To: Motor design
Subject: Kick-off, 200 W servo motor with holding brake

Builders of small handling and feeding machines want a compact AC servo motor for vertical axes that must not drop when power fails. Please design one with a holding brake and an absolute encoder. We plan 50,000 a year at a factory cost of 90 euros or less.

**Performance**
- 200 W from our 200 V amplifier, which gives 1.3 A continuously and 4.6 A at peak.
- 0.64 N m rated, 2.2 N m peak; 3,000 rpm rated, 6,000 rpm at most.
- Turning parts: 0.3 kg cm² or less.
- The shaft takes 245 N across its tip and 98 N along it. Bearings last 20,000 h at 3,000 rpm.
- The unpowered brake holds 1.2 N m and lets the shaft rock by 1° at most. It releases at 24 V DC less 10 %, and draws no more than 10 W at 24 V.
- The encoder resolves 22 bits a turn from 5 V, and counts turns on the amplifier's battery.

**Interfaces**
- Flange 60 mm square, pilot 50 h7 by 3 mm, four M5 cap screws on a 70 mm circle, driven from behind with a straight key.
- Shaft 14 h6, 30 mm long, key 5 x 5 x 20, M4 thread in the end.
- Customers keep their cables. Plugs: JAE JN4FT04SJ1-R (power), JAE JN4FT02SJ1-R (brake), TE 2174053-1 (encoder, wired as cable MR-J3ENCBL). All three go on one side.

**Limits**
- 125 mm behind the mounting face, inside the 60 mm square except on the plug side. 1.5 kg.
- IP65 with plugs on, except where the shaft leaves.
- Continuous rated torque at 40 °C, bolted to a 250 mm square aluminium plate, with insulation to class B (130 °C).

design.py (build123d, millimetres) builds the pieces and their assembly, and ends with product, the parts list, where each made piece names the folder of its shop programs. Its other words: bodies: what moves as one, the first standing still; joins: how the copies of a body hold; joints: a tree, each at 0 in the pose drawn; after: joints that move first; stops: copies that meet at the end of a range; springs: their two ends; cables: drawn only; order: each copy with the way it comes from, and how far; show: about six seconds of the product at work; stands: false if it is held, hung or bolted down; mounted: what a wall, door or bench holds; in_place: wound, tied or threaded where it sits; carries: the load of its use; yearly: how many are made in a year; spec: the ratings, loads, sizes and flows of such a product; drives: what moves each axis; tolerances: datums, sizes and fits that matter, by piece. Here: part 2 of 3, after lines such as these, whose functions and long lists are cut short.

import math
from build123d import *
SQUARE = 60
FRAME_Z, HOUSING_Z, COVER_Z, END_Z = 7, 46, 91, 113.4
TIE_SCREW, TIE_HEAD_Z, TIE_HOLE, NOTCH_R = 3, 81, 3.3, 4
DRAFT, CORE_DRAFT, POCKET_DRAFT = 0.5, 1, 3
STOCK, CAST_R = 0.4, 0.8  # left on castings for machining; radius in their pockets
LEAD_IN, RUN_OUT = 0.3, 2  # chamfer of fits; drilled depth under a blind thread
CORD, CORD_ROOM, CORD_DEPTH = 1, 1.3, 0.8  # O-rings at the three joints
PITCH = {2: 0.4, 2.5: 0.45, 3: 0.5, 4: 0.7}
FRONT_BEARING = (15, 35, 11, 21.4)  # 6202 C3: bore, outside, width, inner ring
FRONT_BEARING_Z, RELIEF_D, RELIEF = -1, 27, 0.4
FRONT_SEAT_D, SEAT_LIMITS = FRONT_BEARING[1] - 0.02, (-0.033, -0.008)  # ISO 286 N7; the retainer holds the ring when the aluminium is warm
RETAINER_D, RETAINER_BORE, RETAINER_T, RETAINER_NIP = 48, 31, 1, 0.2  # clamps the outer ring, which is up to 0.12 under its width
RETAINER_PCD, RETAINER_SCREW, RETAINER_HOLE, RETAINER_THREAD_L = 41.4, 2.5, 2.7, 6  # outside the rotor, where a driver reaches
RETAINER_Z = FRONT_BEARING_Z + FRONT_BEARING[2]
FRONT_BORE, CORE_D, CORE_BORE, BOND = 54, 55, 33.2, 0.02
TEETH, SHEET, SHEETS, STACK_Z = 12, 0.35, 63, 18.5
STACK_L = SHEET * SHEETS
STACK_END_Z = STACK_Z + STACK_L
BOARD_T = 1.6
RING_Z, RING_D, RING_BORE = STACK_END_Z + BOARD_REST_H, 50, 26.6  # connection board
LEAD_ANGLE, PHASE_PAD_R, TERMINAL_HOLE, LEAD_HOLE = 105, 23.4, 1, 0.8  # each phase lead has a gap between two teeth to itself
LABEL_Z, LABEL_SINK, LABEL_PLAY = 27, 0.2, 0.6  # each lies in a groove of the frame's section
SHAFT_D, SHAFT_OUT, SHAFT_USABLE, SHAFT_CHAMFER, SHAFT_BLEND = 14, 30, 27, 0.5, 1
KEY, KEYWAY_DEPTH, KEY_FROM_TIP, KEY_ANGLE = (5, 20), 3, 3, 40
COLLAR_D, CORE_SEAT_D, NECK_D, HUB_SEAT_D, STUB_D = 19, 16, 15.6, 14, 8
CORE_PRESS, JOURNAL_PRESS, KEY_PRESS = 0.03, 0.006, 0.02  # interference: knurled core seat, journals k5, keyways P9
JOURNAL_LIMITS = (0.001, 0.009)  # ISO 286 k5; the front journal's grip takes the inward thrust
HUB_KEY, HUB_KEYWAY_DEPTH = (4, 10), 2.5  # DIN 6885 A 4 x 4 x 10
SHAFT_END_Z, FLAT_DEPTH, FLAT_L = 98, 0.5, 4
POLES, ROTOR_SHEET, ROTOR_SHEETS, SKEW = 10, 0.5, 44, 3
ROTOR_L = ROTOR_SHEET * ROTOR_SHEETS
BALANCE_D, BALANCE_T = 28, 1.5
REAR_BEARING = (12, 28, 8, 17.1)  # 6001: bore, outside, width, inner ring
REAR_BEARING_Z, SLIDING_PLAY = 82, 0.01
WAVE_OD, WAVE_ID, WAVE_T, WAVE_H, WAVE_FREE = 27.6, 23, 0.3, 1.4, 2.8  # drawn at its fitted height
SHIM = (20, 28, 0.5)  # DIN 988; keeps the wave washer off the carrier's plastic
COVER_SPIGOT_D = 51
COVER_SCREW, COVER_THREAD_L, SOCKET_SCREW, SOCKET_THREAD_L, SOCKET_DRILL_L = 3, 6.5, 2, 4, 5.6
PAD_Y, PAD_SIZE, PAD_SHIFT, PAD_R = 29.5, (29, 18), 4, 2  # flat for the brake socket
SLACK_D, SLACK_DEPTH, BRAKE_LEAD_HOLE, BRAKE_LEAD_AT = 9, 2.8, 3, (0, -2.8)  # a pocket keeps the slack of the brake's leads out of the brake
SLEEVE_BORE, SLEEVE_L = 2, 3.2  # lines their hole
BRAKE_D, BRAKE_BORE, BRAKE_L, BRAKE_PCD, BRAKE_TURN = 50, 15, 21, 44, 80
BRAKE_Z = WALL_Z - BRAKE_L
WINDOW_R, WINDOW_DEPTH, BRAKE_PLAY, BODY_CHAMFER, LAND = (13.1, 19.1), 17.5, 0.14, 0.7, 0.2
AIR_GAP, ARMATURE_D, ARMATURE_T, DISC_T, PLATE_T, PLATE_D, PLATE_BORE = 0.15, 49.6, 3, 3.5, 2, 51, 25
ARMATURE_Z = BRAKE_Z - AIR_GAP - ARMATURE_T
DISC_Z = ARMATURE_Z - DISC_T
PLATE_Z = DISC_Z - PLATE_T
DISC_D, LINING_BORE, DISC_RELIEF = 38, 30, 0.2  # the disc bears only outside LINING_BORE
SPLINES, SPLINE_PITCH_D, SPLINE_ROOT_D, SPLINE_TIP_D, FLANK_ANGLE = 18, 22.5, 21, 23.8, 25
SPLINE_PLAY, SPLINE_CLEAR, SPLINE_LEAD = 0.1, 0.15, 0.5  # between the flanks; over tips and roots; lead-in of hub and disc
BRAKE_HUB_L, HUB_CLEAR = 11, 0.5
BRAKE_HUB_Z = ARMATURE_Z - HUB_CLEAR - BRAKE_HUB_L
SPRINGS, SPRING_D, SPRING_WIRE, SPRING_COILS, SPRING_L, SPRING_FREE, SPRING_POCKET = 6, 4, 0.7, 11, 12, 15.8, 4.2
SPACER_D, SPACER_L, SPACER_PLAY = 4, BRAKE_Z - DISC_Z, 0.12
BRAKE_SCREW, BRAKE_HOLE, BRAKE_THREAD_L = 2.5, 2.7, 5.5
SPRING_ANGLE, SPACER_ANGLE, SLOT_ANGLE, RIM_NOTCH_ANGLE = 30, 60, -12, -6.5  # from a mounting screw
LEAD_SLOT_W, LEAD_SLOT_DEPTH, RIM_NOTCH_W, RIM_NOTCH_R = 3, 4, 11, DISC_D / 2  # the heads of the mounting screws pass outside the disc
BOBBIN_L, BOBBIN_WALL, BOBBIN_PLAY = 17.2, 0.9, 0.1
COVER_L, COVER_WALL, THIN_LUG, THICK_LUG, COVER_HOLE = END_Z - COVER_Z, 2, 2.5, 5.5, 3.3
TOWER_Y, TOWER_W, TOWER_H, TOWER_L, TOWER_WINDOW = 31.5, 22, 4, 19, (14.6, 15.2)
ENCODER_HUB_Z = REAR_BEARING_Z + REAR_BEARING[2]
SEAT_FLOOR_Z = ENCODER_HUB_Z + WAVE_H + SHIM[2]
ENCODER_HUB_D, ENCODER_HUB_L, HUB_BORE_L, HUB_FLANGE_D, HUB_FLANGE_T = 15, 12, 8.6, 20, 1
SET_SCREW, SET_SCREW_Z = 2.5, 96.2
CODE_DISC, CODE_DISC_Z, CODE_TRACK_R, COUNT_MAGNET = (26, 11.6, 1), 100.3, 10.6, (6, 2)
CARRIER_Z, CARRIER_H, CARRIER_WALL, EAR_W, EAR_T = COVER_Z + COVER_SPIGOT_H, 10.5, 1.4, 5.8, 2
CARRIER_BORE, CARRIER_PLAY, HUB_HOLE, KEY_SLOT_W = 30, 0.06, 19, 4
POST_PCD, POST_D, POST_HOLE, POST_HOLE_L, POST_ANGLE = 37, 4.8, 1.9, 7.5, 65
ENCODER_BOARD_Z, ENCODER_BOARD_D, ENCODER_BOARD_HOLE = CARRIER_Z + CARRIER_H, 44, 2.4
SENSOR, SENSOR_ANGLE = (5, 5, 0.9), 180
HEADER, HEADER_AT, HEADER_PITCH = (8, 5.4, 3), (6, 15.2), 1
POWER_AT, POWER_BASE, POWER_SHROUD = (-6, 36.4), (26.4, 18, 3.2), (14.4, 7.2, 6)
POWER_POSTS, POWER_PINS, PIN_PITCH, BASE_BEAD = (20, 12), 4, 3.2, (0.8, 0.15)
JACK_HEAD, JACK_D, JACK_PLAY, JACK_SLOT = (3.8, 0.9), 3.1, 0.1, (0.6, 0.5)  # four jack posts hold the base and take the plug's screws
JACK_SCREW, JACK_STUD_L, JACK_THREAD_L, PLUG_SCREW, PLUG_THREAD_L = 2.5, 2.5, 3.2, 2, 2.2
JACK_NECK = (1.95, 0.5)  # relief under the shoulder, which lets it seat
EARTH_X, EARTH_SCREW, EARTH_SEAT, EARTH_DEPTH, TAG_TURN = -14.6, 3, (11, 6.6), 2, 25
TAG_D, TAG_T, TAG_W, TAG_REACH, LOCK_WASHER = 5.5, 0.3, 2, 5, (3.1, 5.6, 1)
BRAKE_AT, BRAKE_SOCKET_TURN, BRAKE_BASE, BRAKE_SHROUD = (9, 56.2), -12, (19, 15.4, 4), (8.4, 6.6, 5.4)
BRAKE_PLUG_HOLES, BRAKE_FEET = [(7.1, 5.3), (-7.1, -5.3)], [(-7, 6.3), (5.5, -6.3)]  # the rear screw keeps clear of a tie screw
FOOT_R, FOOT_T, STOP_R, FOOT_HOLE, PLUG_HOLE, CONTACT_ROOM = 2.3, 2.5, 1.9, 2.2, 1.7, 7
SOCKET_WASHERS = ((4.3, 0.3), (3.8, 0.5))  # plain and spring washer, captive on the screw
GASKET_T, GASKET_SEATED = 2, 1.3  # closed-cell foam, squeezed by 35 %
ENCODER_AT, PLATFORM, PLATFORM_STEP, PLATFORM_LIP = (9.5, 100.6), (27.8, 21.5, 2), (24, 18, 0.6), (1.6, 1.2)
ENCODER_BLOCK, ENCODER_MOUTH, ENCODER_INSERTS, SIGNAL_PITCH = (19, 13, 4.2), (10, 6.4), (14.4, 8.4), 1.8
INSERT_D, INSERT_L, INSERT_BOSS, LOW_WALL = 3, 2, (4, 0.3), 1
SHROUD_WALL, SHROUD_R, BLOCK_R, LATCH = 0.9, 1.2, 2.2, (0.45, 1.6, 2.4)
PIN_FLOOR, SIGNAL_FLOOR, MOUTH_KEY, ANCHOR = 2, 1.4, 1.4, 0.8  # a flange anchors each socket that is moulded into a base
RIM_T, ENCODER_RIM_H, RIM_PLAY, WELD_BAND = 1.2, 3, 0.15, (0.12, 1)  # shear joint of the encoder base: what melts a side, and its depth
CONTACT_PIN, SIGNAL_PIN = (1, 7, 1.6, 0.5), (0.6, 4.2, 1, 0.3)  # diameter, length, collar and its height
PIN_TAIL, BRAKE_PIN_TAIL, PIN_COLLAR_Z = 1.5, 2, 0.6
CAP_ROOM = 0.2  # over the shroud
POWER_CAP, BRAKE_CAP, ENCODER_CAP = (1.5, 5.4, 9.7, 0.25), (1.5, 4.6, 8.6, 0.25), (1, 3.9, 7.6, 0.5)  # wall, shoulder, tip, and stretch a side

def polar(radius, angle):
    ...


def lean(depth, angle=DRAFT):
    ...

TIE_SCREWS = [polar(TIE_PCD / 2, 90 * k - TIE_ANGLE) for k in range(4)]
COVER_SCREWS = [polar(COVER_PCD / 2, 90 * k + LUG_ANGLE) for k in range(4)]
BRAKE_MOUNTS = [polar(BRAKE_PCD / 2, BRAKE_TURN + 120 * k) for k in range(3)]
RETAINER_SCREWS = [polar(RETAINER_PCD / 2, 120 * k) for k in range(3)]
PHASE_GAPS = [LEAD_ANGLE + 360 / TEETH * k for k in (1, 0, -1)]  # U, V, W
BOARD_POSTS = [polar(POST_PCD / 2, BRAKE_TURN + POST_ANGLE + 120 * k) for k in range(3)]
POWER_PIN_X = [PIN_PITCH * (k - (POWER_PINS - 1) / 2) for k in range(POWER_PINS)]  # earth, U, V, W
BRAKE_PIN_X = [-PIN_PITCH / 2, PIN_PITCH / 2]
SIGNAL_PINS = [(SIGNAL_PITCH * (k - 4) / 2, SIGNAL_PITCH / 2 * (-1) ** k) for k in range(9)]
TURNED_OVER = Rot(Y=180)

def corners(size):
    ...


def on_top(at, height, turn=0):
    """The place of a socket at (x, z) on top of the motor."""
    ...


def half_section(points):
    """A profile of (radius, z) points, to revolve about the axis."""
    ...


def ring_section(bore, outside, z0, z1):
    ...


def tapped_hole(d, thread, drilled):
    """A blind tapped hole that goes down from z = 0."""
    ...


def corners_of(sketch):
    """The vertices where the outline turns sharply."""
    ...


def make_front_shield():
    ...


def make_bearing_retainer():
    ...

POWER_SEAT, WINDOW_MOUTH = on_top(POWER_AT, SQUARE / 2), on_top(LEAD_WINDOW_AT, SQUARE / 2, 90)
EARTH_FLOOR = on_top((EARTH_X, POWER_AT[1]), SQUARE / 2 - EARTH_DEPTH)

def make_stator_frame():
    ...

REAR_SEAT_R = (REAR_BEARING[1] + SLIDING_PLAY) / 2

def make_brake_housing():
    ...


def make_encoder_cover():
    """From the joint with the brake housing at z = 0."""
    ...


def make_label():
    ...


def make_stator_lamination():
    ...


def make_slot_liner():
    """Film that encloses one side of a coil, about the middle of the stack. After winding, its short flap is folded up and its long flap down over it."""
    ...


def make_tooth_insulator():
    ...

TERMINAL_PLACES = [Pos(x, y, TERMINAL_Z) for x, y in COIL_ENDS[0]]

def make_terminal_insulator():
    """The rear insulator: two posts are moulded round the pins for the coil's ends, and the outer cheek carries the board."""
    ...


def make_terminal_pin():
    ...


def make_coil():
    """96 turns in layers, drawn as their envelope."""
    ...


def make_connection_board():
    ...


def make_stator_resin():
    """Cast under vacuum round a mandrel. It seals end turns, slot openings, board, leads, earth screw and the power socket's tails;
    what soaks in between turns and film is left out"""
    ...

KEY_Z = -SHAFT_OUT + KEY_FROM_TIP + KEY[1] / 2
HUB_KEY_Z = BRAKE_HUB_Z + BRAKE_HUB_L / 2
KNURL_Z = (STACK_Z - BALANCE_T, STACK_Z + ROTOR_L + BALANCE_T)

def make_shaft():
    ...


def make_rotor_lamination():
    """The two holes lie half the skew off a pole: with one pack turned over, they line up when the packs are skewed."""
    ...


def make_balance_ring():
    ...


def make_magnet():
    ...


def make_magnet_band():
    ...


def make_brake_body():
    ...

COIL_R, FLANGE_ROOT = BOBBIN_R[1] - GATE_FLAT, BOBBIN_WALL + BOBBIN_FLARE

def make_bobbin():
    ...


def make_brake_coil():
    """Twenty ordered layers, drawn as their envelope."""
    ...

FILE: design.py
def notched_disc(outside, bore):
    """Three notches clear the mounting screws and the coil's leads."""
    with BuildSketch() as disc:
        Circle(outside / 2)
        with PolarLocations(RIM_NOTCH_R + RIM_NOTCH_W / 2, 3, RIM_NOTCH_ANGLE):
            RectangleRounded(RIM_NOTCH_W, RIM_NOTCH_W, 1.5, mode=Mode.SUBTRACT)
        Circle(bore / 2, mode=Mode.SUBTRACT)
    return disc.sketch


def guide_slots(width):
    """The armature slides on the spacers, which take its torque."""
    with BuildSketch() as slots:
        with PolarLocations(BRAKE_PCD / 2 + SPACER_D, 3, SPACER_ANGLE):
            SlotCenterToCenter(2 * SPACER_D, width)
    return slots.sketch


def armature_blank():
    with BuildPart() as blank:
        with BuildSketch() as flat:
            add(notched_disc(ARMATURE_D, BRAKE_BORE))
            add(guide_slots(SPACER_D - STOCK / 2), mode=Mode.SUBTRACT)
            fillet(corners_of(flat), 1)
        extrude(amount=ARMATURE_T)
    return blank.part


def make_armature():
    with BuildPart() as armature:
        add(armature_blank())
        extrude(guide_slots(SPACER_D + SPACER_PLAY), amount=ARMATURE_T, mode=Mode.SUBTRACT)
    return armature.part


def make_brake_plate():
    with BuildPart() as plate:
        with BuildSketch() as flat:
            add(notched_disc(PLATE_D, PLATE_BORE))
            fillet(corners_of(flat), 1)
        extrude(amount=PLATE_T)
        with PolarLocations(BRAKE_PCD / 2, 3, SPACER_ANGLE):
            Hole(BRAKE_HOLE / 2)
    return plate.part


def spline_section(play=0, clear=0):
    """The hub's straight-flanked spline; with play and clearance, the hole that it slides in."""
    pitch, root, tip = SPLINE_PITCH_D / 2, SPLINE_ROOT_D / 2 + clear, SPLINE_TIP_D / 2 + clear
    half = math.pi * pitch / SPLINES / 2 + play / 2
    flank = [(x, half + lean(pitch - x, FLANK_ANGLE)) for x in (root - 0.3, tip + 0.3)]
    with BuildSketch() as section:
        Circle(root)
        with PolarLocations(0, SPLINES, 90):
            Polygon(*[(x, -y) for x, y in flank], *flank[::-1], align=None)
        Circle(tip, mode=Mode.INTERSECT)
    return section.sketch


DISC_BORE_R = SPLINE_ROOT_D / 2 + SPLINE_CLEAR


def friction_blank(thickness, bore):
    """The hub enters at z = 0, by a chamfer."""
    lining, front, back = LINING_BORE / 2, DISC_RELIEF, DISC_T - DISC_RELIEF
    with BuildPart() as disc:
        revolve(half_section([(DISC_BORE_R + SPLINE_LEAD, front), (lining - DISC_RELIEF, front), (lining, 0), (DISC_D / 2, 0), (DISC_D / 2 - lean(thickness, CORE_DRAFT), thickness),
                              (lining + thickness - DISC_T, thickness), (lining - DISC_RELIEF, back), (bore, back), (bore, front + SPLINE_LEAD + DISC_BORE_R - bore)]), Axis.Z)
    return disc.part


def make_friction_disc():
    with BuildPart() as disc:
        add(friction_blank(DISC_T, SPLINE_ROOT_D / 2))
        extrude(spline_section(SPLINE_PLAY, SPLINE_CLEAR), amount=DISC_T, mode=Mode.SUBTRACT)
    return disc.part


HUB_KEYWAY = (HUB_KEY[0] + 0.06, HUB_SEAT_D / 2 - HUB_KEYWAY_DEPTH + HUB_KEY[0] + 0.3)


def brake_hub_bore(d):
    with BuildSketch() as bore:
        Circle(d / 2)
        Rectangle(*HUB_KEYWAY, align=(Align.CENTER, Align.MIN))
    return bore.sketch


def brake_hub_compact(bore):
    """Its rear end leads into the friction disc by a chamfer, which ends in a land for the punch."""
    with BuildPart() as compact:
        extrude(spline_section(), amount=BRAKE_HUB_L)
        tip, land = SPLINE_TIP_D / 2, BRAKE_HUB_L - SPLINE_LEAD
        revolve(half_section([(tip - LAND, land), (tip + 1, land), (tip + 1, BRAKE_HUB_L), (tip - LAND - SPLINE_LEAD, BRAKE_HUB_L)]), Axis.Z, mode=Mode.SUBTRACT)
        extrude(brake_hub_bore(bore), amount=BRAKE_HUB_L, mode=Mode.SUBTRACT)
    return compact.part


def make_brake_hub():
    return brake_hub_compact(HUB_SEAT_D)


def make_spacer():
    with BuildPart() as spacer:
        revolve(ring_section(BRAKE_HOLE, SPACER_D, 0, SPACER_L), Axis.Z)
    return spacer.part


def make_brake_spring():
    with BuildPart() as spring:
        revolve(ring_section(SPRING_D - 2 * SPRING_WIRE, SPRING_D, 0, SPRING_L), Axis.Z)
    return spring.part


# ================================================================ encoder

HUB_FLANGE_Z = CODE_DISC_Z - ENCODER_HUB_Z
DISC_PILOT_R = CODE_DISC[1] / 2 - BOND
ENCODER_HUB_OUTSIDE = [(ENCODER_HUB_D / 2 - LEAD_IN, 0), (ENCODER_HUB_D / 2, LEAD_IN), (ENCODER_HUB_D / 2, HUB_FLANGE_Z - HUB_FLANGE_T), (HUB_FLANGE_D / 2, HUB_FLANGE_Z - HUB_FLANGE_T),
                       (HUB_FLANGE_D / 2, HUB_FLANGE_Z), (DISC_PILOT_R, HUB_FLANGE_Z), (DISC_PILOT_R, ENCODER_HUB_L - LEAD_IN), (DISC_PILOT_R - LEAD_IN, ENCODER_HUB_L)]
MAGNET_POCKET_D = COUNT_MAGNET[0] + 0.05


def make_encoder_hub():
    with BuildPart() as hub:
        revolve(half_section([(0, HUB_BORE_L), (STUB_D / 2, HUB_BORE_L), (STUB_D / 2, 0.5), (STUB_D / 2 + 0.5, 0), *ENCODER_HUB_OUTSIDE, (0, ENCODER_HUB_L)]), Axis.Z)
        with Locations((0, 0, ENCODER_HUB_L)):
            Hole(MAGNET_POCKET_D / 2, COUNT_MAGNET[1])
        with BuildSketch(Plane(on_top((0, SET_SCREW_Z - ENCODER_HUB_Z), 0))):
            Circle(SET_SCREW / 2)
        extrude(amount=ENCODER_HUB_D, mode=Mode.SUBTRACT)
    return hub.part


def make_code_disc():
    with BuildPart() as disc:
        revolve(ring_section(CODE_DISC[1], CODE_DISC[0], 0, CODE_DISC[2]), Axis.Z)
    return disc.part


def make_board_carrier():
    """A collar round the code disc, with three ears to the housing and three posts for the board.
    Its spigot centres it in the rear bearing's bore and backs the shim and the wave washer."""
    inner, spigot, nose, top = CARRIER_BORE / 2, REAR_SEAT_R - CARRIER_PLAY / 2, SEAT_FLOOR_Z - CARRIER_Z, CARRIER_H - 1.5
    with BuildPart() as carrier:
        revolve(half_section([(HUB_HOLE / 2, nose), (spigot - LEAD_IN, nose), (spigot, nose + LEAD_IN), (spigot, 0), (inner + CARRIER_WALL + 0.3, 0),
                              (inner + CARRIER_WALL + 0.15, top), (inner + 0.15, top), (inner, CARRIER_WALL), (spigot - CARRIER_WALL, CARRIER_WALL),
                              (spigot - 2 * CARRIER_WALL, 0), (HUB_HOLE / 2, 0)]), Axis.Z)
        with BuildSketch(Plane.XY.offset(CARRIER_WALL)):  # way in for the hub's set screw and its key
            with PolarLocations(inner, 1, 90 - KEY_ANGLE - BRAKE_TURN):
                Rectangle(4 * CARRIER_WALL, KEY_SLOT_W)
        extrude(amount=CARRIER_H, taper=-CORE_DRAFT, mode=Mode.SUBTRACT)
        with BuildSketch():
            with PolarLocations(BRAKE_PCD / 2 - EAR_W / 2, 3):
                SlotCenterToCenter(EAR_W, EAR_W)
            Circle(inner + CARRIER_WALL / 2, mode=Mode.SUBTRACT)
        extrude(amount=EAR_T)
        with BuildSketch():
            with PolarLocations(POST_PCD / 2, 3, POST_ANGLE):
                Circle(POST_D / 2)
        extrude(amount=CARRIER_H, taper=DRAFT)
        with PolarLocations(BRAKE_PCD / 2, 3):
            Hole(BRAKE_HOLE / 2)
        with BuildSketch(Plane.XY.offset(CARRIER_H)):
            with PolarLocations(POST_PCD / 2, 3, POST_ANGLE):
                Circle(POST_HOLE / 2)
        extrude(amount=-POST_HOLE_L, taper=DRAFT, mode=Mode.SUBTRACT)
    return carrier.part


def make_encoder_board():
    with BuildPart() as board:
        with BuildSketch():
            Circle(ENCODER_BOARD_D / 2)
            with Locations(*BOARD_POSTS):
                Circle(ENCODER_BOARD_HOLE / 2, mode=Mode.SUBTRACT)
        extrude(amount=BOARD_T)
    return board.part


def make_optical_sensor():
    with BuildPart() as sensor:
        Box(*SENSOR, align=(Align.CENTER, Align.CENTER, Align.MAX))
    return sensor.part


PLUG, PLUG_GRIP, CONTACT_Z = (HEADER[0] - 1.2, 5, 2), 0.04, 1.2


def make_lead_header():
    """Molex Pico-Clasp, six ways, side entry; its mouth faces +y."""
    with BuildPart() as header:
        Box(*HEADER, align=(Align.CENTER, Align.CENTER, Align.MIN))
        with Locations((0, 1 - HEADER[1] / 2, HEADER[2] / 2)):
            Box(PLUG[0] - PLUG_GRIP, HEADER[1], PLUG[2] - PLUG_GRIP, align=(Align.CENTER, Align.MIN, Align.CENTER), mode=Mode.SUBTRACT)
    return header.part


def make_lead_plug():
    with BuildPart() as plug:
        with Locations((0, 1 - HEADER[1] / 2, HEADER[2] / 2)):
            Box(*PLUG, align=(Align.CENTER, Align.MIN, Align.CENTER))
    return plug.part


# ================================================================ sockets and caps

POWER_PIN_PLACES = [Pos(x, 0, POWER_BASE[2] - PIN_FLOOR) for x in POWER_PIN_X]
BRAKE_PIN_PLACES = [Pos(x, 0, BRAKE_BASE[2] - PIN_FLOOR) for x in BRAKE_PIN_X]


def shroud(size, z):
    """The wall round the pins, with a gusset at each end."""
    with BuildPart() as wall:
        with BuildSketch(Plane.XY.offset(z)):
            RectangleRounded(size[0], size[1], SHROUD_R)
        extrude(amount=size[2], taper=DRAFT)
        with BuildSketch(Plane.XZ):
            Polygon((size[0] / 2 - 0.3, z), (size[0] / 2 + LATCH[0], z), (size[0] / 2 - 0.3, z + 1.6 * LATCH[2]), align=None)
            mirror(about=Plane.YZ)
        extrude(amount=LATCH[1] / 2, both=True)
        with BuildSketch(Plane.XY.offset(z)) as mouth:
            Rectangle(size[0] - 2 * SHROUD_WALL, size[1] - 2 * SHROUD_WALL)
            chamfer(mouth.vertices().group_by(Axis.Y)[0], 1)  # two filled corners key the plug
        extrude(amount=size[2], taper=-DRAFT, mode=Mode.SUBTRACT)
    return wall.part


def make_power_socket():
    """JAE JN4, four pins in a row; only its outside is drawn"""
    (width, depth, _), top = POWER_SHROUD, POWER_BASE[2]
    with BuildPart() as socket:
        with BuildSketch(Plane.XY.offset(top - PIN_FLOOR)):
            RectangleRounded(width, depth, SHROUD_R)
        extrude(amount=PIN_FLOOR)
        with BuildSketch(Plane.XY.offset(top - PIN_FLOOR)):
            RectangleRounded(width + 2 * ANCHOR, depth + 2 * ANCHOR, SHROUD_R + ANCHOR)
        extrude(amount=ANCHOR)
        add(shroud(POWER_SHROUD, top))
        with Locations(*POWER_PIN_PLACES):
            add(make_contact_pin(), mode=Mode.SUBTRACT)
    return socket.part


def tail_room():
    """The hollow under the power socket, for its tails and the head of the earth screw."""
    with BuildPart() as room:
        with BuildSketch():
            SlotOverall(POWER_PINS * PIN_PITCH, PIN_PITCH + 1)
            with Locations((EARTH_X - POWER_AT[0], 0)):
                Circle(EARTH_SEAT[1] / 2 - 0.1)
        extrude(amount=POWER_BASE[2] - PIN_FLOOR)
    return room.part


def make_power_base():
    """Moulded round the power socket."""
    (width, depth, height), (bead, bead_h) = POWER_BASE, BASE_BEAD
    with BuildPart() as base:
        with BuildSketch():
            RectangleRounded(width, depth, 0.5)
        extrude(amount=height + bead_h, taper=CORE_DRAFT)
        with BuildSketch(Plane.XY.offset(height)):
            RectangleRounded(width - 2 * bead, depth - 2 * bead, 0.5)
        extrude(amount=bead_h, mode=Mode.SUBTRACT)
        add([make_power_socket(), tail_room()], mode=Mode.SUBTRACT)
        with BuildSketch(Plane.XY.offset(height - PIN_FLOOR)):
            RectangleRounded(*POWER_SHROUD[:2], SHROUD_R)
        extrude(amount=height, mode=Mode.SUBTRACT)
        with Locations((0, 0, height)), Locations(*corners(POWER_POSTS)):
            CounterBoreHole((JACK_D + JACK_PLAY) / 2, (JACK_HEAD[0] + JACK_PLAY) / 2, JACK_HEAD[1])
    return base.part


JACK_BODY = [(JACK_D / 2, 0), (JACK_D / 2, POWER_BASE[2] - JACK_HEAD[1]), (JACK_HEAD[0] / 2, POWER_BASE[2] - JACK_HEAD[1]),
             (JACK_HEAD[0] / 2, POWER_BASE[2]), (0, POWER_BASE[2])]
PLUG_DRILL_L = PLUG_THREAD_L + 1.5 * PITCH[PLUG_SCREW]


def make_jack_post():
    """Its stud goes into the frame, and its shoulder seats there at z = 0, so that the base can't creep."""
    neck_r, neck_z = JACK_NECK[0] / 2, -JACK_NECK[1]
    with BuildPart() as post:
        revolve(half_section([(0, -JACK_STUD_L), (JACK_SCREW / 2, -JACK_STUD_L), (JACK_SCREW / 2, neck_z), (neck_r, neck_z), (neck_r, 0), *JACK_BODY]), Axis.Z)
        with Locations((0, 0, POWER_BASE[2])):
            add(tapped_hole(PLUG_SCREW, PLUG_THREAD_L, PLUG_DRILL_L), mode=Mode.SUBTRACT)
            Box(2 * JACK_D, *JACK_SLOT, align=(Align.CENTER, Align.CENTER, Align.MAX), mode=Mode.SUBTRACT)
    return post.part


def brake_base_section(z, cut):
    """The base less the two corners where its screws sit."""
    with BuildSketch(Plane.XY.offset(z)) as section:
        RectangleRounded(*BRAKE_BASE[:2], 1)
        with Locations(*[(x + math.copysign(cut, x), y + math.copysign(cut, y)) for x, y in BRAKE_FEET]):
            RectangleRounded(4 * cut, 4 * cut, cut, mode=Mode.SUBTRACT)
    return section.sketch


def make_brake_socket():
    """JAE JN4, two pins, for panel mounting; only its outside is drawn"""
    width, depth, height = BRAKE_BASE
    with BuildPart() as socket:
        with BuildSketch():
            RectangleRounded(width, depth, 1)
            with Locations(*BRAKE_FEET):
                Circle(FOOT_R)
        extrude(amount=FOOT_T)
        extrude(brake_base_section(FOOT_T, FOOT_R), amount=height - FOOT_T)
        add(shroud(BRAKE_SHROUD, height))
        with BuildSketch():  # two stops limit the gasket's squeeze
            with Locations(*BRAKE_FEET):
                Circle(STOP_R)
        extrude(amount=-GASKET_SEATED)
        with BuildSketch():  # the crimped contacts click in from here
            Circle(CONTACT_ROOM / 2)
        extrude(amount=height - PIN_FLOOR, mode=Mode.SUBTRACT)
        with Locations(*BRAKE_PIN_PLACES):
            add(make_brake_pin(), mode=Mode.SUBTRACT)
        with Locations(*BRAKE_FEET):
            Hole(FOOT_HOLE / 2)
        with Locations(*[(x, y, height) for x, y in BRAKE_PLUG_HOLES]):  # for the plug's tapping screws
            Hole(PLUG_HOLE / 2, height - 0.6)
    return socket.part


def make_socket_gasket():
    with BuildPart() as gasket:
        with BuildSketch():
            add(brake_base_section(0, STOP_R + 0.1))
            Circle(SLACK_D / 2, mode=Mode.SUBTRACT)
        extrude(amount=GASKET_T)
    return gasket.part


ENCODER_STEP_Z = PLATFORM[2] + PLATFORM_STEP[2]
ENCODER_TOP_Z = ENCODER_STEP_Z + ENCODER_BLOCK[2]
SIGNAL_FLOOR_Z = ENCODER_STEP_Z - PIN_FLOOR + 0.4
SIGNAL_PIN_PLACES = [Pos(x, y, SIGNAL_FLOOR_Z) for x, y in SIGNAL_PINS]


def encoder_socket_foot():
    with BuildPart() as foot:
        with BuildSketch(Plane.XY.offset(SIGNAL_FLOOR_Z)):
            RectangleRounded(*ENCODER_BLOCK[:2], BLOCK_R)
        extrude(amount=ENCODER_STEP_Z - SIGNAL_FLOOR_Z)
        with BuildSketch(Plane.XY.offset(SIGNAL_FLOOR_Z)):
            RectangleRounded(ENCODER_BLOCK[0] + 2 * ANCHOR, ENCODER_BLOCK[1] + 2 * ANCHOR, BLOCK_R + ANCHOR)
        extrude(amount=ANCHOR)
    return foot.part


def make_encoder_socket():
    """TE, nine pins in two rows; only its outside is drawn"""
    with BuildPart() as socket:
        add(encoder_socket_foot())
        with BuildSketch(Plane.XY.offset(ENCODER_STEP_Z)):
            RectangleRounded(*ENCODER_BLOCK[:2], BLOCK_R)
        extrude(amount=ENCODER_BLOCK[2] - INSERT_BOSS[1], taper=CORE_DRAFT)
        with BuildSketch(Plane.XY.offset(ENCODER_TOP_Z)):  # the long walls are lower than the ends, and higher than the pins
            Rectangle(ENCODER_MOUTH[0] + 0.2, PLATFORM[1])
        extrude(amount=-LOW_WALL, mode=Mode.SUBTRACT)
        with BuildSketch(Plane.XY.offset(ENCODER_TOP_Z)) as mouth:
            Rectangle(*ENCODER_MOUTH)
            chamfer(mouth.vertices().group_by(Axis.Y)[0], MOUTH_KEY)  # two filled corners key the plug
        extrude(amount=SIGNAL_FLOOR_Z + SIGNAL_FLOOR - ENCODER_TOP_Z, taper=CORE_DRAFT, mode=Mode.SUBTRACT)
        with Locations(*SIGNAL_PIN_PLACES):
            add(make_signal_pin(), mode=Mode.SUBTRACT)
        with Locations((0, 0, ENCODER_TOP_Z)), Locations(*corners(ENCODER_INSERTS)):
            Cylinder(INSERT_BOSS[0] / 2, INSERT_BOSS[1], align=(Align.CENTER, Align.CENTER, Align.MAX))
            Hole(INSERT_D / 2, INSERT_L + 1)
    return socket.part


def make_encoder_base():
    """Moulded round the encoder socket. The band at the root of its rim melts into the cover's window when the two are welded."""
    rim, (melt, band) = [size - RIM_PLAY for size in TOWER_WINDOW], WELD_BAND
    with BuildPart() as base:
        for z, (width, depth, height), corner in ((0, PLATFORM, 3), (PLATFORM[2], PLATFORM_STEP, 3.5)):
            with BuildSketch(Plane.XY.offset(z)):
                RectangleRounded(width, depth, corner)
            extrude(amount=height, taper=CORE_DRAFT)
        with BuildSketch():  # a lip under the overhanging edge
            RectangleRounded(*PLATFORM[:2], 3)
            with Locations((-PLATFORM_LIP[0], 0)):
                Rectangle(PLATFORM[0], 2 * PLATFORM[1], mode=Mode.SUBTRACT)
        extrude(amount=-PLATFORM_LIP[1])
        with BuildSketch():
            RectangleRounded(*rim, 2)
        extrude(amount=-ENCODER_RIM_H, taper=CORE_DRAFT)
        with BuildSketch():
            RectangleRounded(*[size + 2 * melt for size in TOWER_WINDOW], 2 + melt)
        extrude(amount=-band, taper=CORE_DRAFT)
        with BuildSketch(Plane.XY.offset(SIGNAL_FLOOR_Z)):
            RectangleRounded(*[size - 2 * RIM_T for size in rim], 1)
        extrude(amount=-SIGNAL_FLOOR_Z - ENCODER_RIM_H, taper=-DRAFT, mode=Mode.SUBTRACT)
        add(encoder_socket_foot(), mode=Mode.SUBTRACT)
    return base.part


def pin_outline(d, length, collar, high, tail=PIN_TAIL):
    """(radius, z) from the tail to the pointed tip; the socket's floor begins at z = 0."""
    anchor = [(d / 2, PIN_COLLAR_Z), (collar / 2, PIN_COLLAR_Z), (collar / 2, PIN_COLLAR_Z + high), (d / 2, PIN_COLLAR_Z + high)]
    return [(0, -tail), (d / 2, -tail), *anchor, (d / 2, length - d / 2), (d / 4, length), (0, length)]


def make_contact_pin():
    with BuildPart() as pin:
        revolve(half_section(pin_outline(*CONTACT_PIN)), Axis.Z)
    return pin.part


def make_brake_pin():
    with BuildPart() as pin:
        revolve(half_section(pin_outline(*CONTACT_PIN, BRAKE_PIN_TAIL)), Axis.Z)
    return pin.part


def make_signal_pin():
    with BuildPart() as pin:
        revolve(half_section(pin_outline(*SIGNAL_PIN)), Axis.Z)
    return pin.part


CAP_CROWN = [(0.14, 0.97), (0.28, 0.89), (0.4, 0.77), (0.52, 0.63), (0.64, 0.49), (0.77, 0.35), (0.9, 0.22), (1, 0.08)]  # share of the rise, share of the width


def cap_hollow(size, corner, top, latch=None, grip=0):
    with BuildPart() as hollow:
        with BuildSketch():
            RectangleRounded(size[0], size[1], corner)
        extrude(amount=size[2])
        if latch:
            with BuildSketch():
                Rectangle(size[0] + 2 * (latch[0] + grip), latch[1] + CAP_ROOM)
            extrude(amount=latch[2])
        for z, share in ((size[2], 0.75), (top, 0.15)):
            with BuildSketch(Plane.XY.offset(z)):
                RectangleRounded(size[0] * share, size[1] * share, corner * share)
        loft(ruled=True)
    return hollow.part


def shipping_cap(fits, corner, wall, shoulder, tip, grip, latch=None):
    """A soft cap that is stretched over a shroud of the size "fits" and rises to a drawn-out tip."""
    width, depth = fits[0] + 2 * wall, fits[1] + 2 * wall
    with BuildPart() as cap:
        with BuildSketch():
            RectangleRounded(width, depth, corner + wall)
        extrude(amount=shoulder)
        for rise, share in [(0, 1), *CAP_CROWN]:
            with BuildSketch(Plane.XY.offset(shoulder + rise * (tip - shoulder))):
                RectangleRounded(width * share, depth * share, (corner + wall) * share)
        loft()
        add(cap_hollow((fits[0] - 2 * grip, fits[1] - 2 * grip, fits[2] + CAP_ROOM), corner - grip, tip - wall - 0.3, latch, grip), mode=Mode.SUBTRACT)
    return cap.part


def make_power_cap():
    return shipping_cap(POWER_SHROUD, SHROUD_R, *POWER_CAP, LATCH)


def make_brake_cap():
    return shipping_cap(BRAKE_SHROUD, SHROUD_R, *BRAKE_CAP, LATCH)


def make_encoder_cap():
    return shipping_cap(ENCODER_BLOCK, BLOCK_R, *ENCODER_CAP)


# ================================================================ standard parts


def bearing_ring(bore, outside, width):
    with BuildPart() as ring:
        revolve(ring_section(bore, outside, 0, width), Axis.Z)
        chamfer(ring.edges().filter_by(GeomType.CIRCLE), LEAD_IN)
    return ring.part


def inner_ring(bearing):
    return bearing_ring(bearing[0], bearing[3], bearing[2])


def outer_ring(bearing):
    """With the balls, cage and shields."""
    return bearing_ring(bearing[3] + 0.1, bearing[1], bearing[2])


def make_wave_washer():
    wave = (WAVE_H - WAVE_T) / 2
    rims = [Edge.make_spline([(*polar(d / 2, a), wave + wave * math.cos(math.radians(3 * a))) for a in range(0, 360, 10)], periodic=True) for d in (WAVE_ID, WAVE_OD)]
    with BuildPart() as washer:
        extrude(Face.make_surface_from_curves(*rims), amount=WAVE_T, dir=(0, 0, 1))
    return washer.part


def make_shim():
    with BuildPart() as shim:
        revolve(ring_section(SHIM[0], SHIM[1] - 0.1, 0, SHIM[2]), Axis.Z)  # its outside is d12
    return shim.part


def parallel_key(width, length, edge):
    with BuildPart() as key:
        with BuildSketch():
            SlotOverall(length, width)
        extrude(amount=width)
        chamfer(key.edges().filter_by(Plane.XY), edge)
    return key.part


def o_ring(bore):
    with BuildPart() as ring:
        Torus((bore + CORD) / 2, CORD / 2)
    return ring.part


PAN_HEADS = {2: (4, 1.6), 2.2: (4.2, 1.8), 2.5: (5, 2.1), 3: (5.6, 2.4)}


def pan_screw(d, length):
    head, high = PAN_HEADS[d]
    with BuildPart() as screw:
        Cylinder(head / 2, high, align=(Align.CENTER, Align.CENTER, Align.MIN))
        fillet(screw.edges().sort_by(Axis.Z)[-1], 0.55 * high)
        revolve(half_section([(0, 0), (d / 2, 0), (d / 2, 0.12 * d - length), (0.38 * d, -length), (0, -length)]), Axis.Z)
        with BuildSketch(Plane.XY.offset(high)):  # cross recess
            Rectangle(0.5 * head, 0.12 * head)
            Rectangle(0.12 * head, 0.5 * head)
        extrude(amount=-0.6 * high, mode=Mode.SUBTRACT)
    return screw.part


def make_socket_screw():
    """A pan screw with its two captive washers; the plain one bears at z = 0."""
    (plain_d, plain_t), (spring_d, spring_t) = SOCKET_WASHERS
    with BuildPart() as screw:
        with Locations((0, 0, plain_t + spring_t)):
            add(pan_screw(SOCKET_SCREW, 8))
        revolve(ring_section(0, plain_d, 0, plain_t), Axis.Z)
        revolve(ring_section(0, spring_d, plain_t, plain_t + spring_t), Axis.Z)
    return screw.part


BUTTON_HEADS = {2.5: (4.7, 1.4, 1.5), 3: (5.7, 1.65, 2)}  # diameter, height, key


def button_screw(d, length):
    head, high, key = BUTTON_HEADS[d]
    with BuildPart() as screw:
        with BuildSketch(Plane.XZ):
            with BuildLine():
                rest = Polyline((0.2 * head, high), (0, high), (0, -length), (0.38 * d, -length), (d / 2, 0.12 * d - length), (d / 2, 0), (head / 2, 0), (head / 2, 0.15 * high))
                RadiusArc(rest @ 1, rest @ 0, -0.55 * head)
            make_face()
        revolve(axis=Axis.Z)
        with BuildSketch(Plane.XY.offset(high)):
            RegularPolygon(key / 2, 6, major_radius=False)
        extrude(amount=-0.7 * high, mode=Mode.SUBTRACT)
    return screw.part


def socket_screw(d, length, head, key):
    """A cap screw, or a set screw if it has no head."""
    top = d if head else 0
    with BuildPart() as screw:
        revolve(half_section([(0, 0), (d / 2, 0), (d / 2, 0.12 * d - length), (0.38 * d, -length), (0, -length)]), Axis.Z)
        if head:
            Cylinder(head / 2, top, align=(Align.CENTER, Align.CENTER, Align.MIN))
        with BuildSketch(Plane.XY.offset(top)):
            RegularPolygon(key / 2, 6, major_radius=False)
        extrude(amount=-0.55 * d, mode=Mode.SUBTRACT)
    return screw.part


def make_insert():
    with BuildPart() as insert:
        revolve(ring_section(2, INSERT_D, -INSERT_L, 0), Axis.Z)
    return insert.part


def make_count_magnet():
    with BuildPart() as magnet:
        Cylinder(COUNT_MAGNET[0] / 2, COUNT_MAGNET[1], align=(Align.CENTER, Align.CENTER, Align.MIN))
        chamfer(magnet.edges().filter_by(GeomType.CIRCLE), 0.2)
    return magnet.part


def make_earth_tag():
    with BuildPart() as tag:
        with BuildSketch():
            Circle(TAG_D / 2)
            SlotCenterPoint((TAG_REACH / 2, 0), (TAG_REACH, 0), TAG_W)
            Circle(EARTH_SCREW / 2 + 0.1, mode=Mode.SUBTRACT)
            with Locations((TAG_REACH, 0)):
                Circle(LEAD_HOLE / 2, mode=Mode.SUBTRACT)
        extrude(amount=TAG_T)
    return tag.part


def make_lead_sleeve():
    with BuildPart() as sleeve:
        revolve(ring_section(SLEEVE_BORE, BRAKE_LEAD_HOLE - 2 * BOND, -SLEEVE_L, 0), Axis.Z)
    return sleeve.part


def make_lock_washer():
    """Pressed flat."""
    with BuildPart() as washer:
        revolve(ring_section(*LOCK_WASHER[:2], 0, LOCK_WASHER[2]), Axis.Z, 350)
    return washer.part


# ================================================================ places

MOTOR = Plane((0, 0, SQUARE / 2), (-1, 0, 0), (0, 1, 0)).location
ROTOR = MOTOR * Rot(Z=-KEY_ANGLE)
BRAKE = MOTOR * Rot(Z=BRAKE_TURN)
POWER_SOCKET = MOTOR * POWER_SEAT
BRAKE_SOCKET = MOTOR * on_top(BRAKE_AT, PAD_Y + GASKET_SEATED, BRAKE_SOCKET_TURN)
ENCODER_SOCKET = MOTOR * on_top(ENCODER_AT, TOWER_Y)
EARTH = MOTOR * EARTH_FLOOR * Rot(Z=TAG_TURN)
LEAD_HEADER = MOTOR * Pos(*HEADER_AT, ENCODER_BOARD_Z + BOARD_T)
TOOTH = [MOTOR * Rot(Z=360 / TEETH * k) for k in range(TEETH)]

MAGNET_PLACES = [ROTOR * Location((0, 0, STACK_Z + row * ROTOR_L / 2), (0, 0, 360 / POLES * k + SKEW * row)) for row in (0, 1) for k in range(POLES)]
PACKS = [ROTOR * Pos(Z=STACK_Z), ROTOR * Location((0, 0, STACK_Z + ROTOR_L), (0, 0, SKEW)) * TURNED_OVER]


def round_brake(angle, count):
    return [polar(BRAKE_PCD / 2, angle + 360 / count * k) for k in range(count)]


if __name__ == "__main__":
    stator_lamination, liner, insulator, coil = make_stator_lamination(), make_slot_liner(), make_tooth_insulator(), make_coil()
    rotor_lamination, magnet, balance_ring, label = make_rotor_lamination(), make_magnet(), make_balance_ring(), make_label()
    spacer, spring, contact_pin, signal_pin, insert = make_spacer(), make_brake_spring(), make_contact_pin(), make_signal_pin(), make_insert()
    tie_screw, cover_screw, plate_screw = pan_screw(TIE_SCREW, 80), pan_screw(COVER_SCREW, 8), pan_screw(BRAKE_SCREW, 12)
    carrier_screw, board_screw, socket_fixing = pan_screw(BRAKE_SCREW, 6), pan_screw(2.2, 8), make_socket_screw()
    brake_screw, brake_pin, retainer_screw = socket_screw(BRAKE_SCREW, 25, 4.5, 2), make_brake_pin(), button_screw(RETAINER_SCREW, 6)
    terminal_insulator, terminal_pin, jack_post = make_terminal_insulator(), make_terminal_pin(), make_jack_post()
    assembly = Compound(children=[
        MOTOR * make_front_shield(),  # Front shield-1
        MOTOR * Pos(Z=FRAME_Z) * make_stator_frame(),  # Stator frame-1
        MOTOR * Pos(Z=HOUSING_Z) * make_brake_housing(),  # Brake housing-1
        MOTOR * Pos(Z=COVER_Z) * make_encoder_cover(),  # Encoder cover-1
        *[MOTOR * Pos(x, y, TIE_HEAD_Z) * tie_screw for x, y in TIE_SCREWS],  # Tie screw
        *[MOTOR * Pos(x, y, COVER_Z + THIN_LUG) * cover_screw for x, y in COVER_SCREWS],  # Cover screw
        MOTOR * Pos(Z=FRAME_Z + CORD_DEPTH / 2) * o_ring(FRONT_BORE),  # Front O-ring-1
        MOTOR * Pos(Z=HOUSING_Z - CORD_DEPTH / 2) * o_ring(CORE_D),  # Middle O-ring-1
        MOTOR * Pos(Z=COVER_Z + CORD_DEPTH / 2) * o_ring(COVER_SPIGOT_D),  # Cover O-ring-1
        *[MOTOR * Rot(Z=turn) * on_top((0, LABEL_Z), SQUARE / 2 - LABEL_SINK, 90) * label for turn in (90, -90)],  # Label
        *[place * Pos(Z=STACK_Z + SHEET * k) * stator_lamination for place in TOOTH for k in range(SHEETS)],  # Stator lamination
        *[place * Pos(Z=STACK_Z + STACK_L / 2) * side * liner for place in TOOTH for side in (Pos(), TURNED_OVER)],  # Slot liner
        *[place * Pos(Z=STACK_Z) * TURNED_OVER * insulator for place in TOOTH],  # Tooth insulator
        *[place * Pos(Z=STACK_END_Z) * terminal_insulator for place in TOOTH],  # Terminal insulator
        *[place * Pos(Z=STACK_END_Z) * seat * terminal_pin for place in TOOTH for seat in TERMINAL_PLACES],  # Terminal pin
        *[place * Pos(Z=STACK_Z + STACK_L / 2) * coil for place in TOOTH],  # Coil
        MOTOR * Pos(Z=RING_Z) * make_connection_board(),  # Connection board-1
        MOTOR * make_stator_resin(),  # Stator resin-1
        ROTOR * make_shaft(),  # Shaft-1
        ROTOR * on_top((0, KEY_Z), SHAFT_D / 2 - KEYWAY_DEPTH, 90) * parallel_key(*KEY, 0.3),  # Output key-1
        *[pack * Pos(Z=ROTOR_SHEET * k) * rotor_lamination for pack, way in zip(PACKS, (1, -1)) for k in range(ROTOR_SHEETS // 2)[::way]],  # Rotor lamination
        *[place * magnet for place in MAGNET_PLACES],  # Magnet
        ROTOR * Pos(Z=STACK_Z) * make_magnet_band(),  # Magnet band-1
        *[ROTOR * Pos(Z=z) * balance_ring for z in (KNURL_Z[0], KNURL_Z[1] - BALANCE_T)],  # Balance ring
        MOTOR * Pos(Z=FRONT_BEARING_Z) * outer_ring(FRONT_BEARING),  # Front bearing outer ring-1
        ROTOR * Pos(Z=FRONT_BEARING_Z) * inner_ring(FRONT_BEARING),  # Front bearing inner ring-1
        MOTOR * Pos(Z=RETAINER_Z) * make_bearing_retainer(),  # Bearing retainer-1
        *[MOTOR * Pos(x, y, RETAINER_Z + RETAINER_T) * retainer_screw for x, y in RETAINER_SCREWS],  # Retainer screw
        MOTOR * Pos(Z=REAR_BEARING_Z) * outer_ring(REAR_BEARING),  # Rear bearing outer ring-1
        ROTOR * Pos(Z=REAR_BEARING_Z) * inner_ring(REAR_BEARING),  # Rear bearing inner ring-1
        MOTOR * Pos(Z=ENCODER_HUB_Z) * make_wave_washer(),  # Wave washer-1
        MOTOR * Pos(Z=ENCODER_HUB_Z + WAVE_H) * make_shim(),  # Shim-1
        ROTOR * Pos(Z=BRAKE_HUB_Z) * make_brake_hub(),  # Brake hub-1
        ROTOR * on_top((0, HUB_KEY_Z), HUB_SEAT_D / 2 - HUB_KEYWAY_DEPTH, 90) * parallel_key(*HUB_KEY, 0.2),  # Hub key-1
        ROTOR * Pos(Z=DISC_Z) * make_friction_disc(),  # Friction disc-1
        BRAKE * Pos(Z=BRAKE_Z) * make_brake_body(),  # Brake body-1
        BRAKE * Pos(Z=BRAKE_Z + WINDOW_DEPTH - BOBBIN_L) * make_bobbin(),  # Bobbin-1
        BRAKE * Pos(Z=BRAKE_Z + WINDOW_DEPTH - BOBBIN_L) * make_brake_coil(),  # Brake coil-1
        BRAKE * Pos(Z=ARMATURE_Z) * make_armature(),  # Armature-1
        BRAKE * Pos(Z=PLATE_Z) * make_brake_plate(),  # Brake plate-1
        *[BRAKE * Pos(x, y, BRAKE_Z - AIR_GAP) * spring for x, y in round_brake(SPRING_ANGLE, SPRINGS)],  # Brake spring
        *[BRAKE * Pos(x, y, DISC_Z) * spacer for x, y in round_brake(SPACER_ANGLE, 3)],  # Spacer
        *[BRAKE * Pos(x, y, PLATE_Z) * TURNED_OVER * plate_screw for x, y in round_brake(SPACER_ANGLE, 3)],  # Plate screw
        *[BRAKE * Pos(x, y, BRAKE_Z) * TURNED_OVER * brake_screw for x, y in round_brake(0, 3)],  # Brake screw
        ROTOR * Pos(Z=ENCODER_HUB_Z) * make_encoder_hub(),  # Encoder hub-1
        ROTOR * on_top((0, SET_SCREW_Z), STUB_D / 2 - FLAT_DEPTH + 4) * socket_screw(SET_SCREW, 4, 0, 1.3),  # Set screw-1
        ROTOR * Pos(Z=CODE_DISC_Z) * make_code_disc(),  # Code disc-1
        ROTOR * Pos(Z=ENCODER_HUB_Z + ENCODER_HUB_L - COUNT_MAGNET[1]) * make_count_magnet(),  # Count magnet-1
        BRAKE * Pos(Z=CARRIER_Z) * make_board_carrier(),  # Board carrier-1
        *[MOTOR * Pos(x, y, CARRIER_Z + EAR_T) * carrier_screw for x, y in BRAKE_MOUNTS],  # Carrier screw
        MOTOR * Pos(Z=ENCODER_BOARD_Z) * make_encoder_board(),  # Encoder board-1
        MOTOR * Pos(*polar(CODE_TRACK_R, SENSOR_ANGLE), ENCODER_BOARD_Z) * make_optical_sensor(),  # Optical sensor-1
        LEAD_HEADER * make_lead_header(),  # Lead header-1
        LEAD_HEADER * make_lead_plug(),  # Lead plug-1
        *[MOTOR * Pos(x, y, ENCODER_BOARD_Z + BOARD_T) * board_screw for x, y in BOARD_POSTS],  # Board screw
        POWER_SOCKET * make_power_socket(),  # Power socket-1
        POWER_SOCKET * make_power_base(),  # Power base-1
        *[POWER_SOCKET * Pos(x, y) * jack_post for x, y in corners(POWER_POSTS)],  # Jack post
        POWER_SOCKET * Pos(Z=POWER_BASE[2]) * make_power_cap(),  # Power cap-1
        EARTH * make_earth_tag(),  # Earth tag-1
        EARTH * Pos(Z=TAG_T) * make_lock_washer(),  # Lock washer-1
        EARTH * Pos(Z=TAG_T + LOCK_WASHER[2]) * button_screw(EARTH_SCREW, 5),  # Earth screw-1
        BRAKE_SOCKET * make_brake_socket(),  # Brake socket-1
        BRAKE_SOCKET * Pos(Z=BRAKE_BASE[2]) * make_brake_cap(),  # Brake cap-1
        BRAKE_SOCKET * Pos(Z=-GASKET_SEATED) * make_socket_gasket(),  # Socket gasket-1
        BRAKE_SOCKET * Pos(*BRAKE_LEAD_AT, -GASKET_SEATED - SLACK_DEPTH) * make_lead_sleeve(),  # Lead sleeve-1
        *[BRAKE_SOCKET * Pos(x, y, FOOT_T) * socket_fixing for x, y in BRAKE_FEET],  # Socket screw
        ENCODER_SOCKET * make_encoder_socket(),  # Encoder socket-1
        ENCODER_SOCKET * make_encoder_base(),  # Encoder base-1
        ENCODER_SOCKET * Pos(Z=ENCODER_STEP_Z) * make_encoder_cap(),  # Encoder cap-1
        *[POWER_SOCKET * place * contact_pin for place in POWER_PIN_PLACES],  # Contact pin
        *[BRAKE_SOCKET * place * brake_pin for place in BRAKE_PIN_PLACES],  # Brake pin
        *[ENCODER_SOCKET * place * signal_pin for place in SIGNAL_PIN_PLACES],  # Signal pin
        *[ENCODER_SOCKET * Pos(x, y, ENCODER_TOP_Z) * insert for x, y in corners(ENCODER_INSERTS)],  # Insert
    ])


# ================================================================ product


def made(folder, material, finish, **more):
    return {"folder": folder, "material": material, "finish": finish, **more}


def bought(name, material, finish, grams, **more):
    return {"bought": name, "material": material, "finish": finish, "grams": grams, **more}


def copies(name, first, last):
    return [f"{name}-{k}" for k in range(first, last + 1)]


def chain(names, how):
    return [[a, b, how] for a, b in zip(names, names[1:])]


def put(names, way=None, travel=10):
    return {"put": [names] if isinstance(names, str) else names, **({"from": way, "travel": travel} if way else {})}


def fit(d, z, size):
    """The tolerance of a round face about the axis."""
    return {"at": [d / 2, 0, z], "size": size}


def bearing_fit(d, z, nominal, limits):
    """A bearing's seat that is drawn at d, with its limits on the bearing's nominal size."""
    return fit(d, z, [round(nominal + limit - d, 3) for limit in limits])


def point(place, *at):
    return list((place * Pos(*at)).position)


def heading(place, *way):
    return list(((place * Pos(*way)).position - place.position).normalized())


def lead(d, colour, *through):
    """A wire on the frame through (place, point, direction)."""
    return {"d": d, "finish": f"{colour} plastic", "through": [["frame", point(place, *at), heading(place, *way)] for place, at, way in through]}


BACK, FRONT, UP, DOWN = [0, 1, 0], [0, -1, 0], [0, 0, 1], [0, 0, -1]
KEY_WAY = heading(ROTOR, 0, 1, 0)
SEAT_FIT = bearing_fit(FRONT_SEAT_D, FRONT_BEARING_Z + FRONT_BEARING[2] / 2, FRONT_BEARING[1], SEAT_LIMITS)
JOURNAL_FITS = [bearing_fit(bore + JOURNAL_PRESS, z + width / 2, bore, JOURNAL_LIMITS)
                for (bore, _, width, _), z in ((FRONT_BEARING, FRONT_BEARING_Z), (REAR_BEARING, REAR_BEARING_Z))]
STACKS = [copies("Stator lamination", SHEETS * k + 1, SHEETS * (k + 1)) for k in range(TEETH)]
ROTOR_STACK = copies("Rotor lamination", 1, ROTOR_SHEETS)
ROTOR_PACKS = [ROTOR_STACK[:ROTOR_SHEETS // 2], ROTOR_STACK[ROTOR_SHEETS // 2:]]
MAGNETS = copies("Magnet", 1, 2 * POLES)
POWER_UNIT, BRAKE_UNIT = ["Power socket-1", *copies("Contact pin", 1, POWER_PINS)], ["Brake socket-1", *copies("Brake pin", 1, 2)]
ENCODER_UNIT = ["Encoder socket-1", *copies("Signal pin", 1, 9), *copies("Insert", 1, 4)]
POWER_RECEPTACLE = "power receptacle JAE JN4AT04NJ1-R with 4 contacts, 200 V AC, for plug JN4FT04SJ1-R"
BRAKE_RECEPTACLE = "brake receptacle JAE JN4AT02PJ1-R with 2 crimp contacts, for plug JN4FT02SJ1-R"
ENCODER_RECEPTACLE = "encoder receptacle TE 1674339-1 with 9 contacts and 4 inserts, for plug 2174053-1"


def phase_lead(phase, colour):
    """From its tail back over the core, down behind it, round outside the cheeks, and between two teeth into the board."""
    x, angle = POWER_AT[0] + POWER_PIN_X[phase + 1], PHASE_GAPS[phase]
    start, r, z = math.degrees(math.acos(x / (CORE_D / 2))), CORE_D / 2 - 1.1, STACK_END_Z + 2
    way = math.copysign(1, angle - start)
    round_by = [(MOTOR * Rot(Z=at), (r, 0, z), (0, way, 0)) for at, least in ((start + 5 * way, 10), (angle - 8 * way, 20)) if abs(angle - start) > least]
    return lead(1, colour, (MOTOR, (x, SQUARE / 2 - 0.4, POWER_AT[1] + 0.3), (0, -0.3, 1)),
                (MOTOR * Rot(Z=start), (CORE_D / 2 + 0.8, 0, STACK_END_Z - 0.2), (-0.3, 0.3 * way, 1)), *round_by,
                (MOTOR * Rot(Z=angle), (r - 1.3, -0.5 * way, z + 0.7), (-1, 0.6 * way, 0.7)), (MOTOR * Rot(Z=angle), (PHASE_PAD_R, 0, RING_Z), (0, 0, 1)))


def earth_lead():
    """A loop in the front of the window lets the base be held aside while the tag is screwed down."""
    x, r = POWER_PIN_X[0], 2.6
    return lead(1, "green", (POWER_SOCKET, (x, 0.2, -0.3), (0, 1, -0.1)), (POWER_SOCKET, (x + 0.2, 3.4, -0.6), (0.1, 1, 0)), (POWER_SOCKET, (x + 0.4 + r, 3.4 + r, -0.9), (1, 0, 0)),
                (POWER_SOCKET, (x + 0.8 + 2 * r, 4, -1.3), (0, -1, 0)), (POWER_SOCKET, (x + 1 + r, 2, -1.5), (-1, 0, 0)), (EARTH, (TAG_REACH, 0, TAG_T + 0.5), (-1, 0.4, 0)))


def brake_lead(x, side, colour):
    """From its contact once round the pocket, down the hole behind the friction disc, and through the slot in the brake body."""
    slot, floor, r = BRAKE * Rot(Z=SLOT_ANGLE), -GASKET_SEATED - SLACK_DEPTH, SLACK_D / 2 - 1.3 + 0.45 * side
    turn = [(BRAKE_SOCKET * Rot(Z=angle), (r, 0, -1.2 - k * 0.6), (0, -1, -0.1)) for k, angle in enumerate((135 + 45 * side, 75 + 15 * side, 0))]
    return lead(0.8, colour, (BRAKE_SOCKET, (x, 0, BRAKE_BASE[2] - PIN_FLOOR - BRAKE_PIN_TAIL), (-0.6, 0.4 * (1 - side) - 0.3, -0.6)), *turn,
                (BRAKE_SOCKET, (BRAKE_LEAD_AT[0], BRAKE_LEAD_AT[1] - 0.5 * side, floor - 0.3), (-0.2, 0, -1)),
                (slot, (BRAKE_PCD / 2 + 0.8, side * 0.7, BRAKE_Z + 0.3), (-0.7, 0, 1)), (slot, (COIL_R, side * 0.7, BRAKE_Z + 2.8), (-1, 0, 0.2)))


def signal_lead(pin, way, colour):
    """Sorted into the plug's order in the tower, then past the board's rim and once round behind it, so that the cover lifts off before the plug is drawn."""
    x, y = SIGNAL_PINS[pin - 1]
    across, loop, r = HEADER_PITCH * (way - 2.5), MOTOR * Pos(0, 6, END_Z - COVER_WALL - 1.2), 10.5 + 0.7 * way
    return lead(0.6, colour, (ENCODER_SOCKET, (x, y, SIGNAL_FLOOR_Z - PIN_TAIL), (0, 0, -1)), (ENCODER_SOCKET, (x, way - 2, -5.5), (0, 0, -1)),
                (MOTOR, (*polar(ENCODER_BOARD_D / 2 + 1.6, 64 - 1.8 * way), ENCODER_BOARD_Z + BOARD_T), (0, -0.2, 1)),
                *[(loop * Rot(Z=angle), (r, 0, 0), (0, -1, 0)) for angle in (0, -90, -180)], (loop, (0, 15.2 + 0.4 * way, -1), (1, 0, -0.3)),
                (LEAD_HEADER, (across, 1 - HEADER[1] / 2 + PLUG[1], CONTACT_Z), (0, -1, 0)))


product = {
    "name": "AC servo motor with brake, 200 W, 60 mm flange",
    "yearly": 50000,
    "pieces": {
        "Front shield": made("front_shield", "aluminium A380", "aluminium"),
        "Bearing retainer": made("bearing_retainer", "stainless steel 304", "stainless steel"),  # the magnets don't draw it
        "Stator frame": made("stator_frame", "aluminium 6063-T6", "#151918 paint"),
        "Brake housing": made("brake_housing", "aluminium A380", "#151918 paint"),
        "Encoder cover": made("encoder_cover", "PBT-GF30", "#1b1c1c plastic"),
        "Label": made("label", "PET", "white plastic"),
        "Stator lamination": made("stator_lamination", "electrical steel M270-35A", "grey steel"),
        "Tooth insulator": made("tooth_insulator", "PBT-GF30 V0", "#e6e0cc plastic"),
        "Terminal insulator": made("terminal_insulator", "PBT-GF30 V0", "#e6e0cc plastic"),
        "Connection board": made("connection_board", "FR4", "green"),
        "Shaft": made("shaft", "steel C45", "bright steel"),
        "Rotor lamination": made("rotor_lamination", "electrical steel M400-50A", "grey steel"),
        "Balance ring": made("balance_ring", "aluminium 5052-H32", "aluminium"),
        "Brake hub": made("brake_hub", "sintered steel", "grey steel"),
        "Friction disc": made("friction_disc", "bakelite", "#5a4632 plastic"),  # a phenolic lining with fibres and fillers, of friction 0.35
        "Brake body": made("brake_body", "sintered steel", "blackened steel"),  # soft magnetic iron powder, without carbon
        "Bobbin": made("bobbin", "PA6-GF30", "#e6e0cc plastic"),
        "Armature": made("armature", "steel DC01", "nickel"),
        "Brake plate": made("brake_plate", "steel DC01", "nickel"),
        "Brake spring": made("brake_spring", "spring steel", "spring steel"),
        "Spacer": made("spacer", "cold-heading steel C10C", "zinc steel"),
        "Encoder hub": made("encoder_hub", "aluminium 6061-T6", "aluminium"),
        "Board carrier": made("board_carrier", "PPS-GF40", "black plastic"),
        "Encoder board": made("encoder_board", "FR4", "green"),
        "Power base": made("power_base", "PBT-GF30 V0", "#1b1c1c plastic"),
        "Jack post": made("jack_post", "cold-heading steel C10C", "nickel", threads=[
            {"male": True, "d": JACK_SCREW, "pitch": PITCH[JACK_SCREW], "from": [0, 0, -JACK_NECK[1]], "to": [0, 0, -JACK_STUD_L]}]),
        "Encoder base": made("encoder_base", "PBT-GF30", "#1b1c1c plastic"),
        "Socket gasket": made("socket_gasket", "foam", "black rubber"),  # closed-cell CR
        "Power cap": made("power_cap", "TPE", "#0a0a0a plastic"),
        "Brake cap": made("brake_cap", "TPE", "#0a0a0a plastic"),
        "Encoder cap": made("encoder_cap", "TPE", "#0a0a0a plastic"),
        "Coil": bought("enamelled copper wire 0.355 mm, class F, stator coil of 96 turns, 1.3 A", "copper", "copper", 6.1),
        "Slot liner": bought("polyester slot insulation 0.125 mm, class B, sold creased and cut to length", "PET", "white plastic", 0.09),
        "Terminal pin": bought("bandoliered wire pin 0.7 x 6, tinned phosphor bronze", "phosphor bronze", "tin", 0.02),
        "Stator resin": bought("filled epoxy casting resin, class F, UL 94 V0", "epoxy", "black plastic", 22),
        "Power socket": bought(POWER_RECEPTACLE, "PBT-GF30 V0", "#1b1c1c plastic", 0.7),
        "Contact pin": bought(POWER_RECEPTACLE, "brass C260", "gold", 0.06),
        "Brake socket": bought(BRAKE_RECEPTACLE, "PBT-GF30 V0", "#1b1c1c plastic", 1.8),
        "Brake pin": bought(BRAKE_RECEPTACLE, "brass C260", "gold", 0.06),
        "Encoder socket": bought(ENCODER_RECEPTACLE, "PBT-GF30", "#1b1c1c plastic", 1.6),
        "Signal pin": bought(ENCODER_RECEPTACLE, "brass C260", "gold", 0.015),
        "Insert": bought(ENCODER_RECEPTACLE, "brass C360", "nickel", 0.07),
        "Brake coil": bought("enamelled copper wire 0.2 mm, class F, brake coil of 1285 turns, 24 V 7.9 W", "copper", "copper", 39),
        "Magnet": bought("sintered NdFeB N45SH loaf magnet 7.7 x 2.6 x 11, nickel plated", "neodymium", "nickel", 1.4),
        "Magnet band": bought("glass-fibre banding tape 0.2 mm, epoxy prepreg", "glass fibre", "#d8d2a0 plastic", 0.8),
        "Code disc": bought("reflective glass code disc 26 x 11.6 x 1, 22 bits", "glass", "chrome", 1.1),  # the sensor interpolates its tracks to 22 bits
        "Optical sensor": bought("reflective optical encoder chip iC-PZ2656, QFN32, 5 V", "epoxy", "black plastic", 0.1),
        "Lead header": bought("Molex Pico-Clasp header 202396-0607, 105 C", "PA6", "#efe9d8 plastic", 0.15),
        "Lead plug": bought("Molex Pico-Clasp keyed plug 501330-0600 with crimp contacts, 105 C", "PBT", "white plastic", 0.1),
        "Count magnet": {"bought": "MAGNET 6x2"},  # magnetised across its diameter
        "Front bearing outer ring": {"bought": "BEARING 6202"},  # both bearings are shielded and greased for life; balls and cage count with the outer ring
        "Front bearing inner ring": {"bought": "BEARING 6202"},
        "Rear bearing outer ring": {"bought": "BEARING 6001"},
        "Rear bearing inner ring": {"bought": "BEARING 6001"},
        "Wave washer": bought(f"wave spring washer for bearing 6001, 27.6 x 23 x 0.3, {WAVE_FREE} mm free, 40 N at {WAVE_H} mm", "spring steel", "bright steel", 0.43, flexible=True),
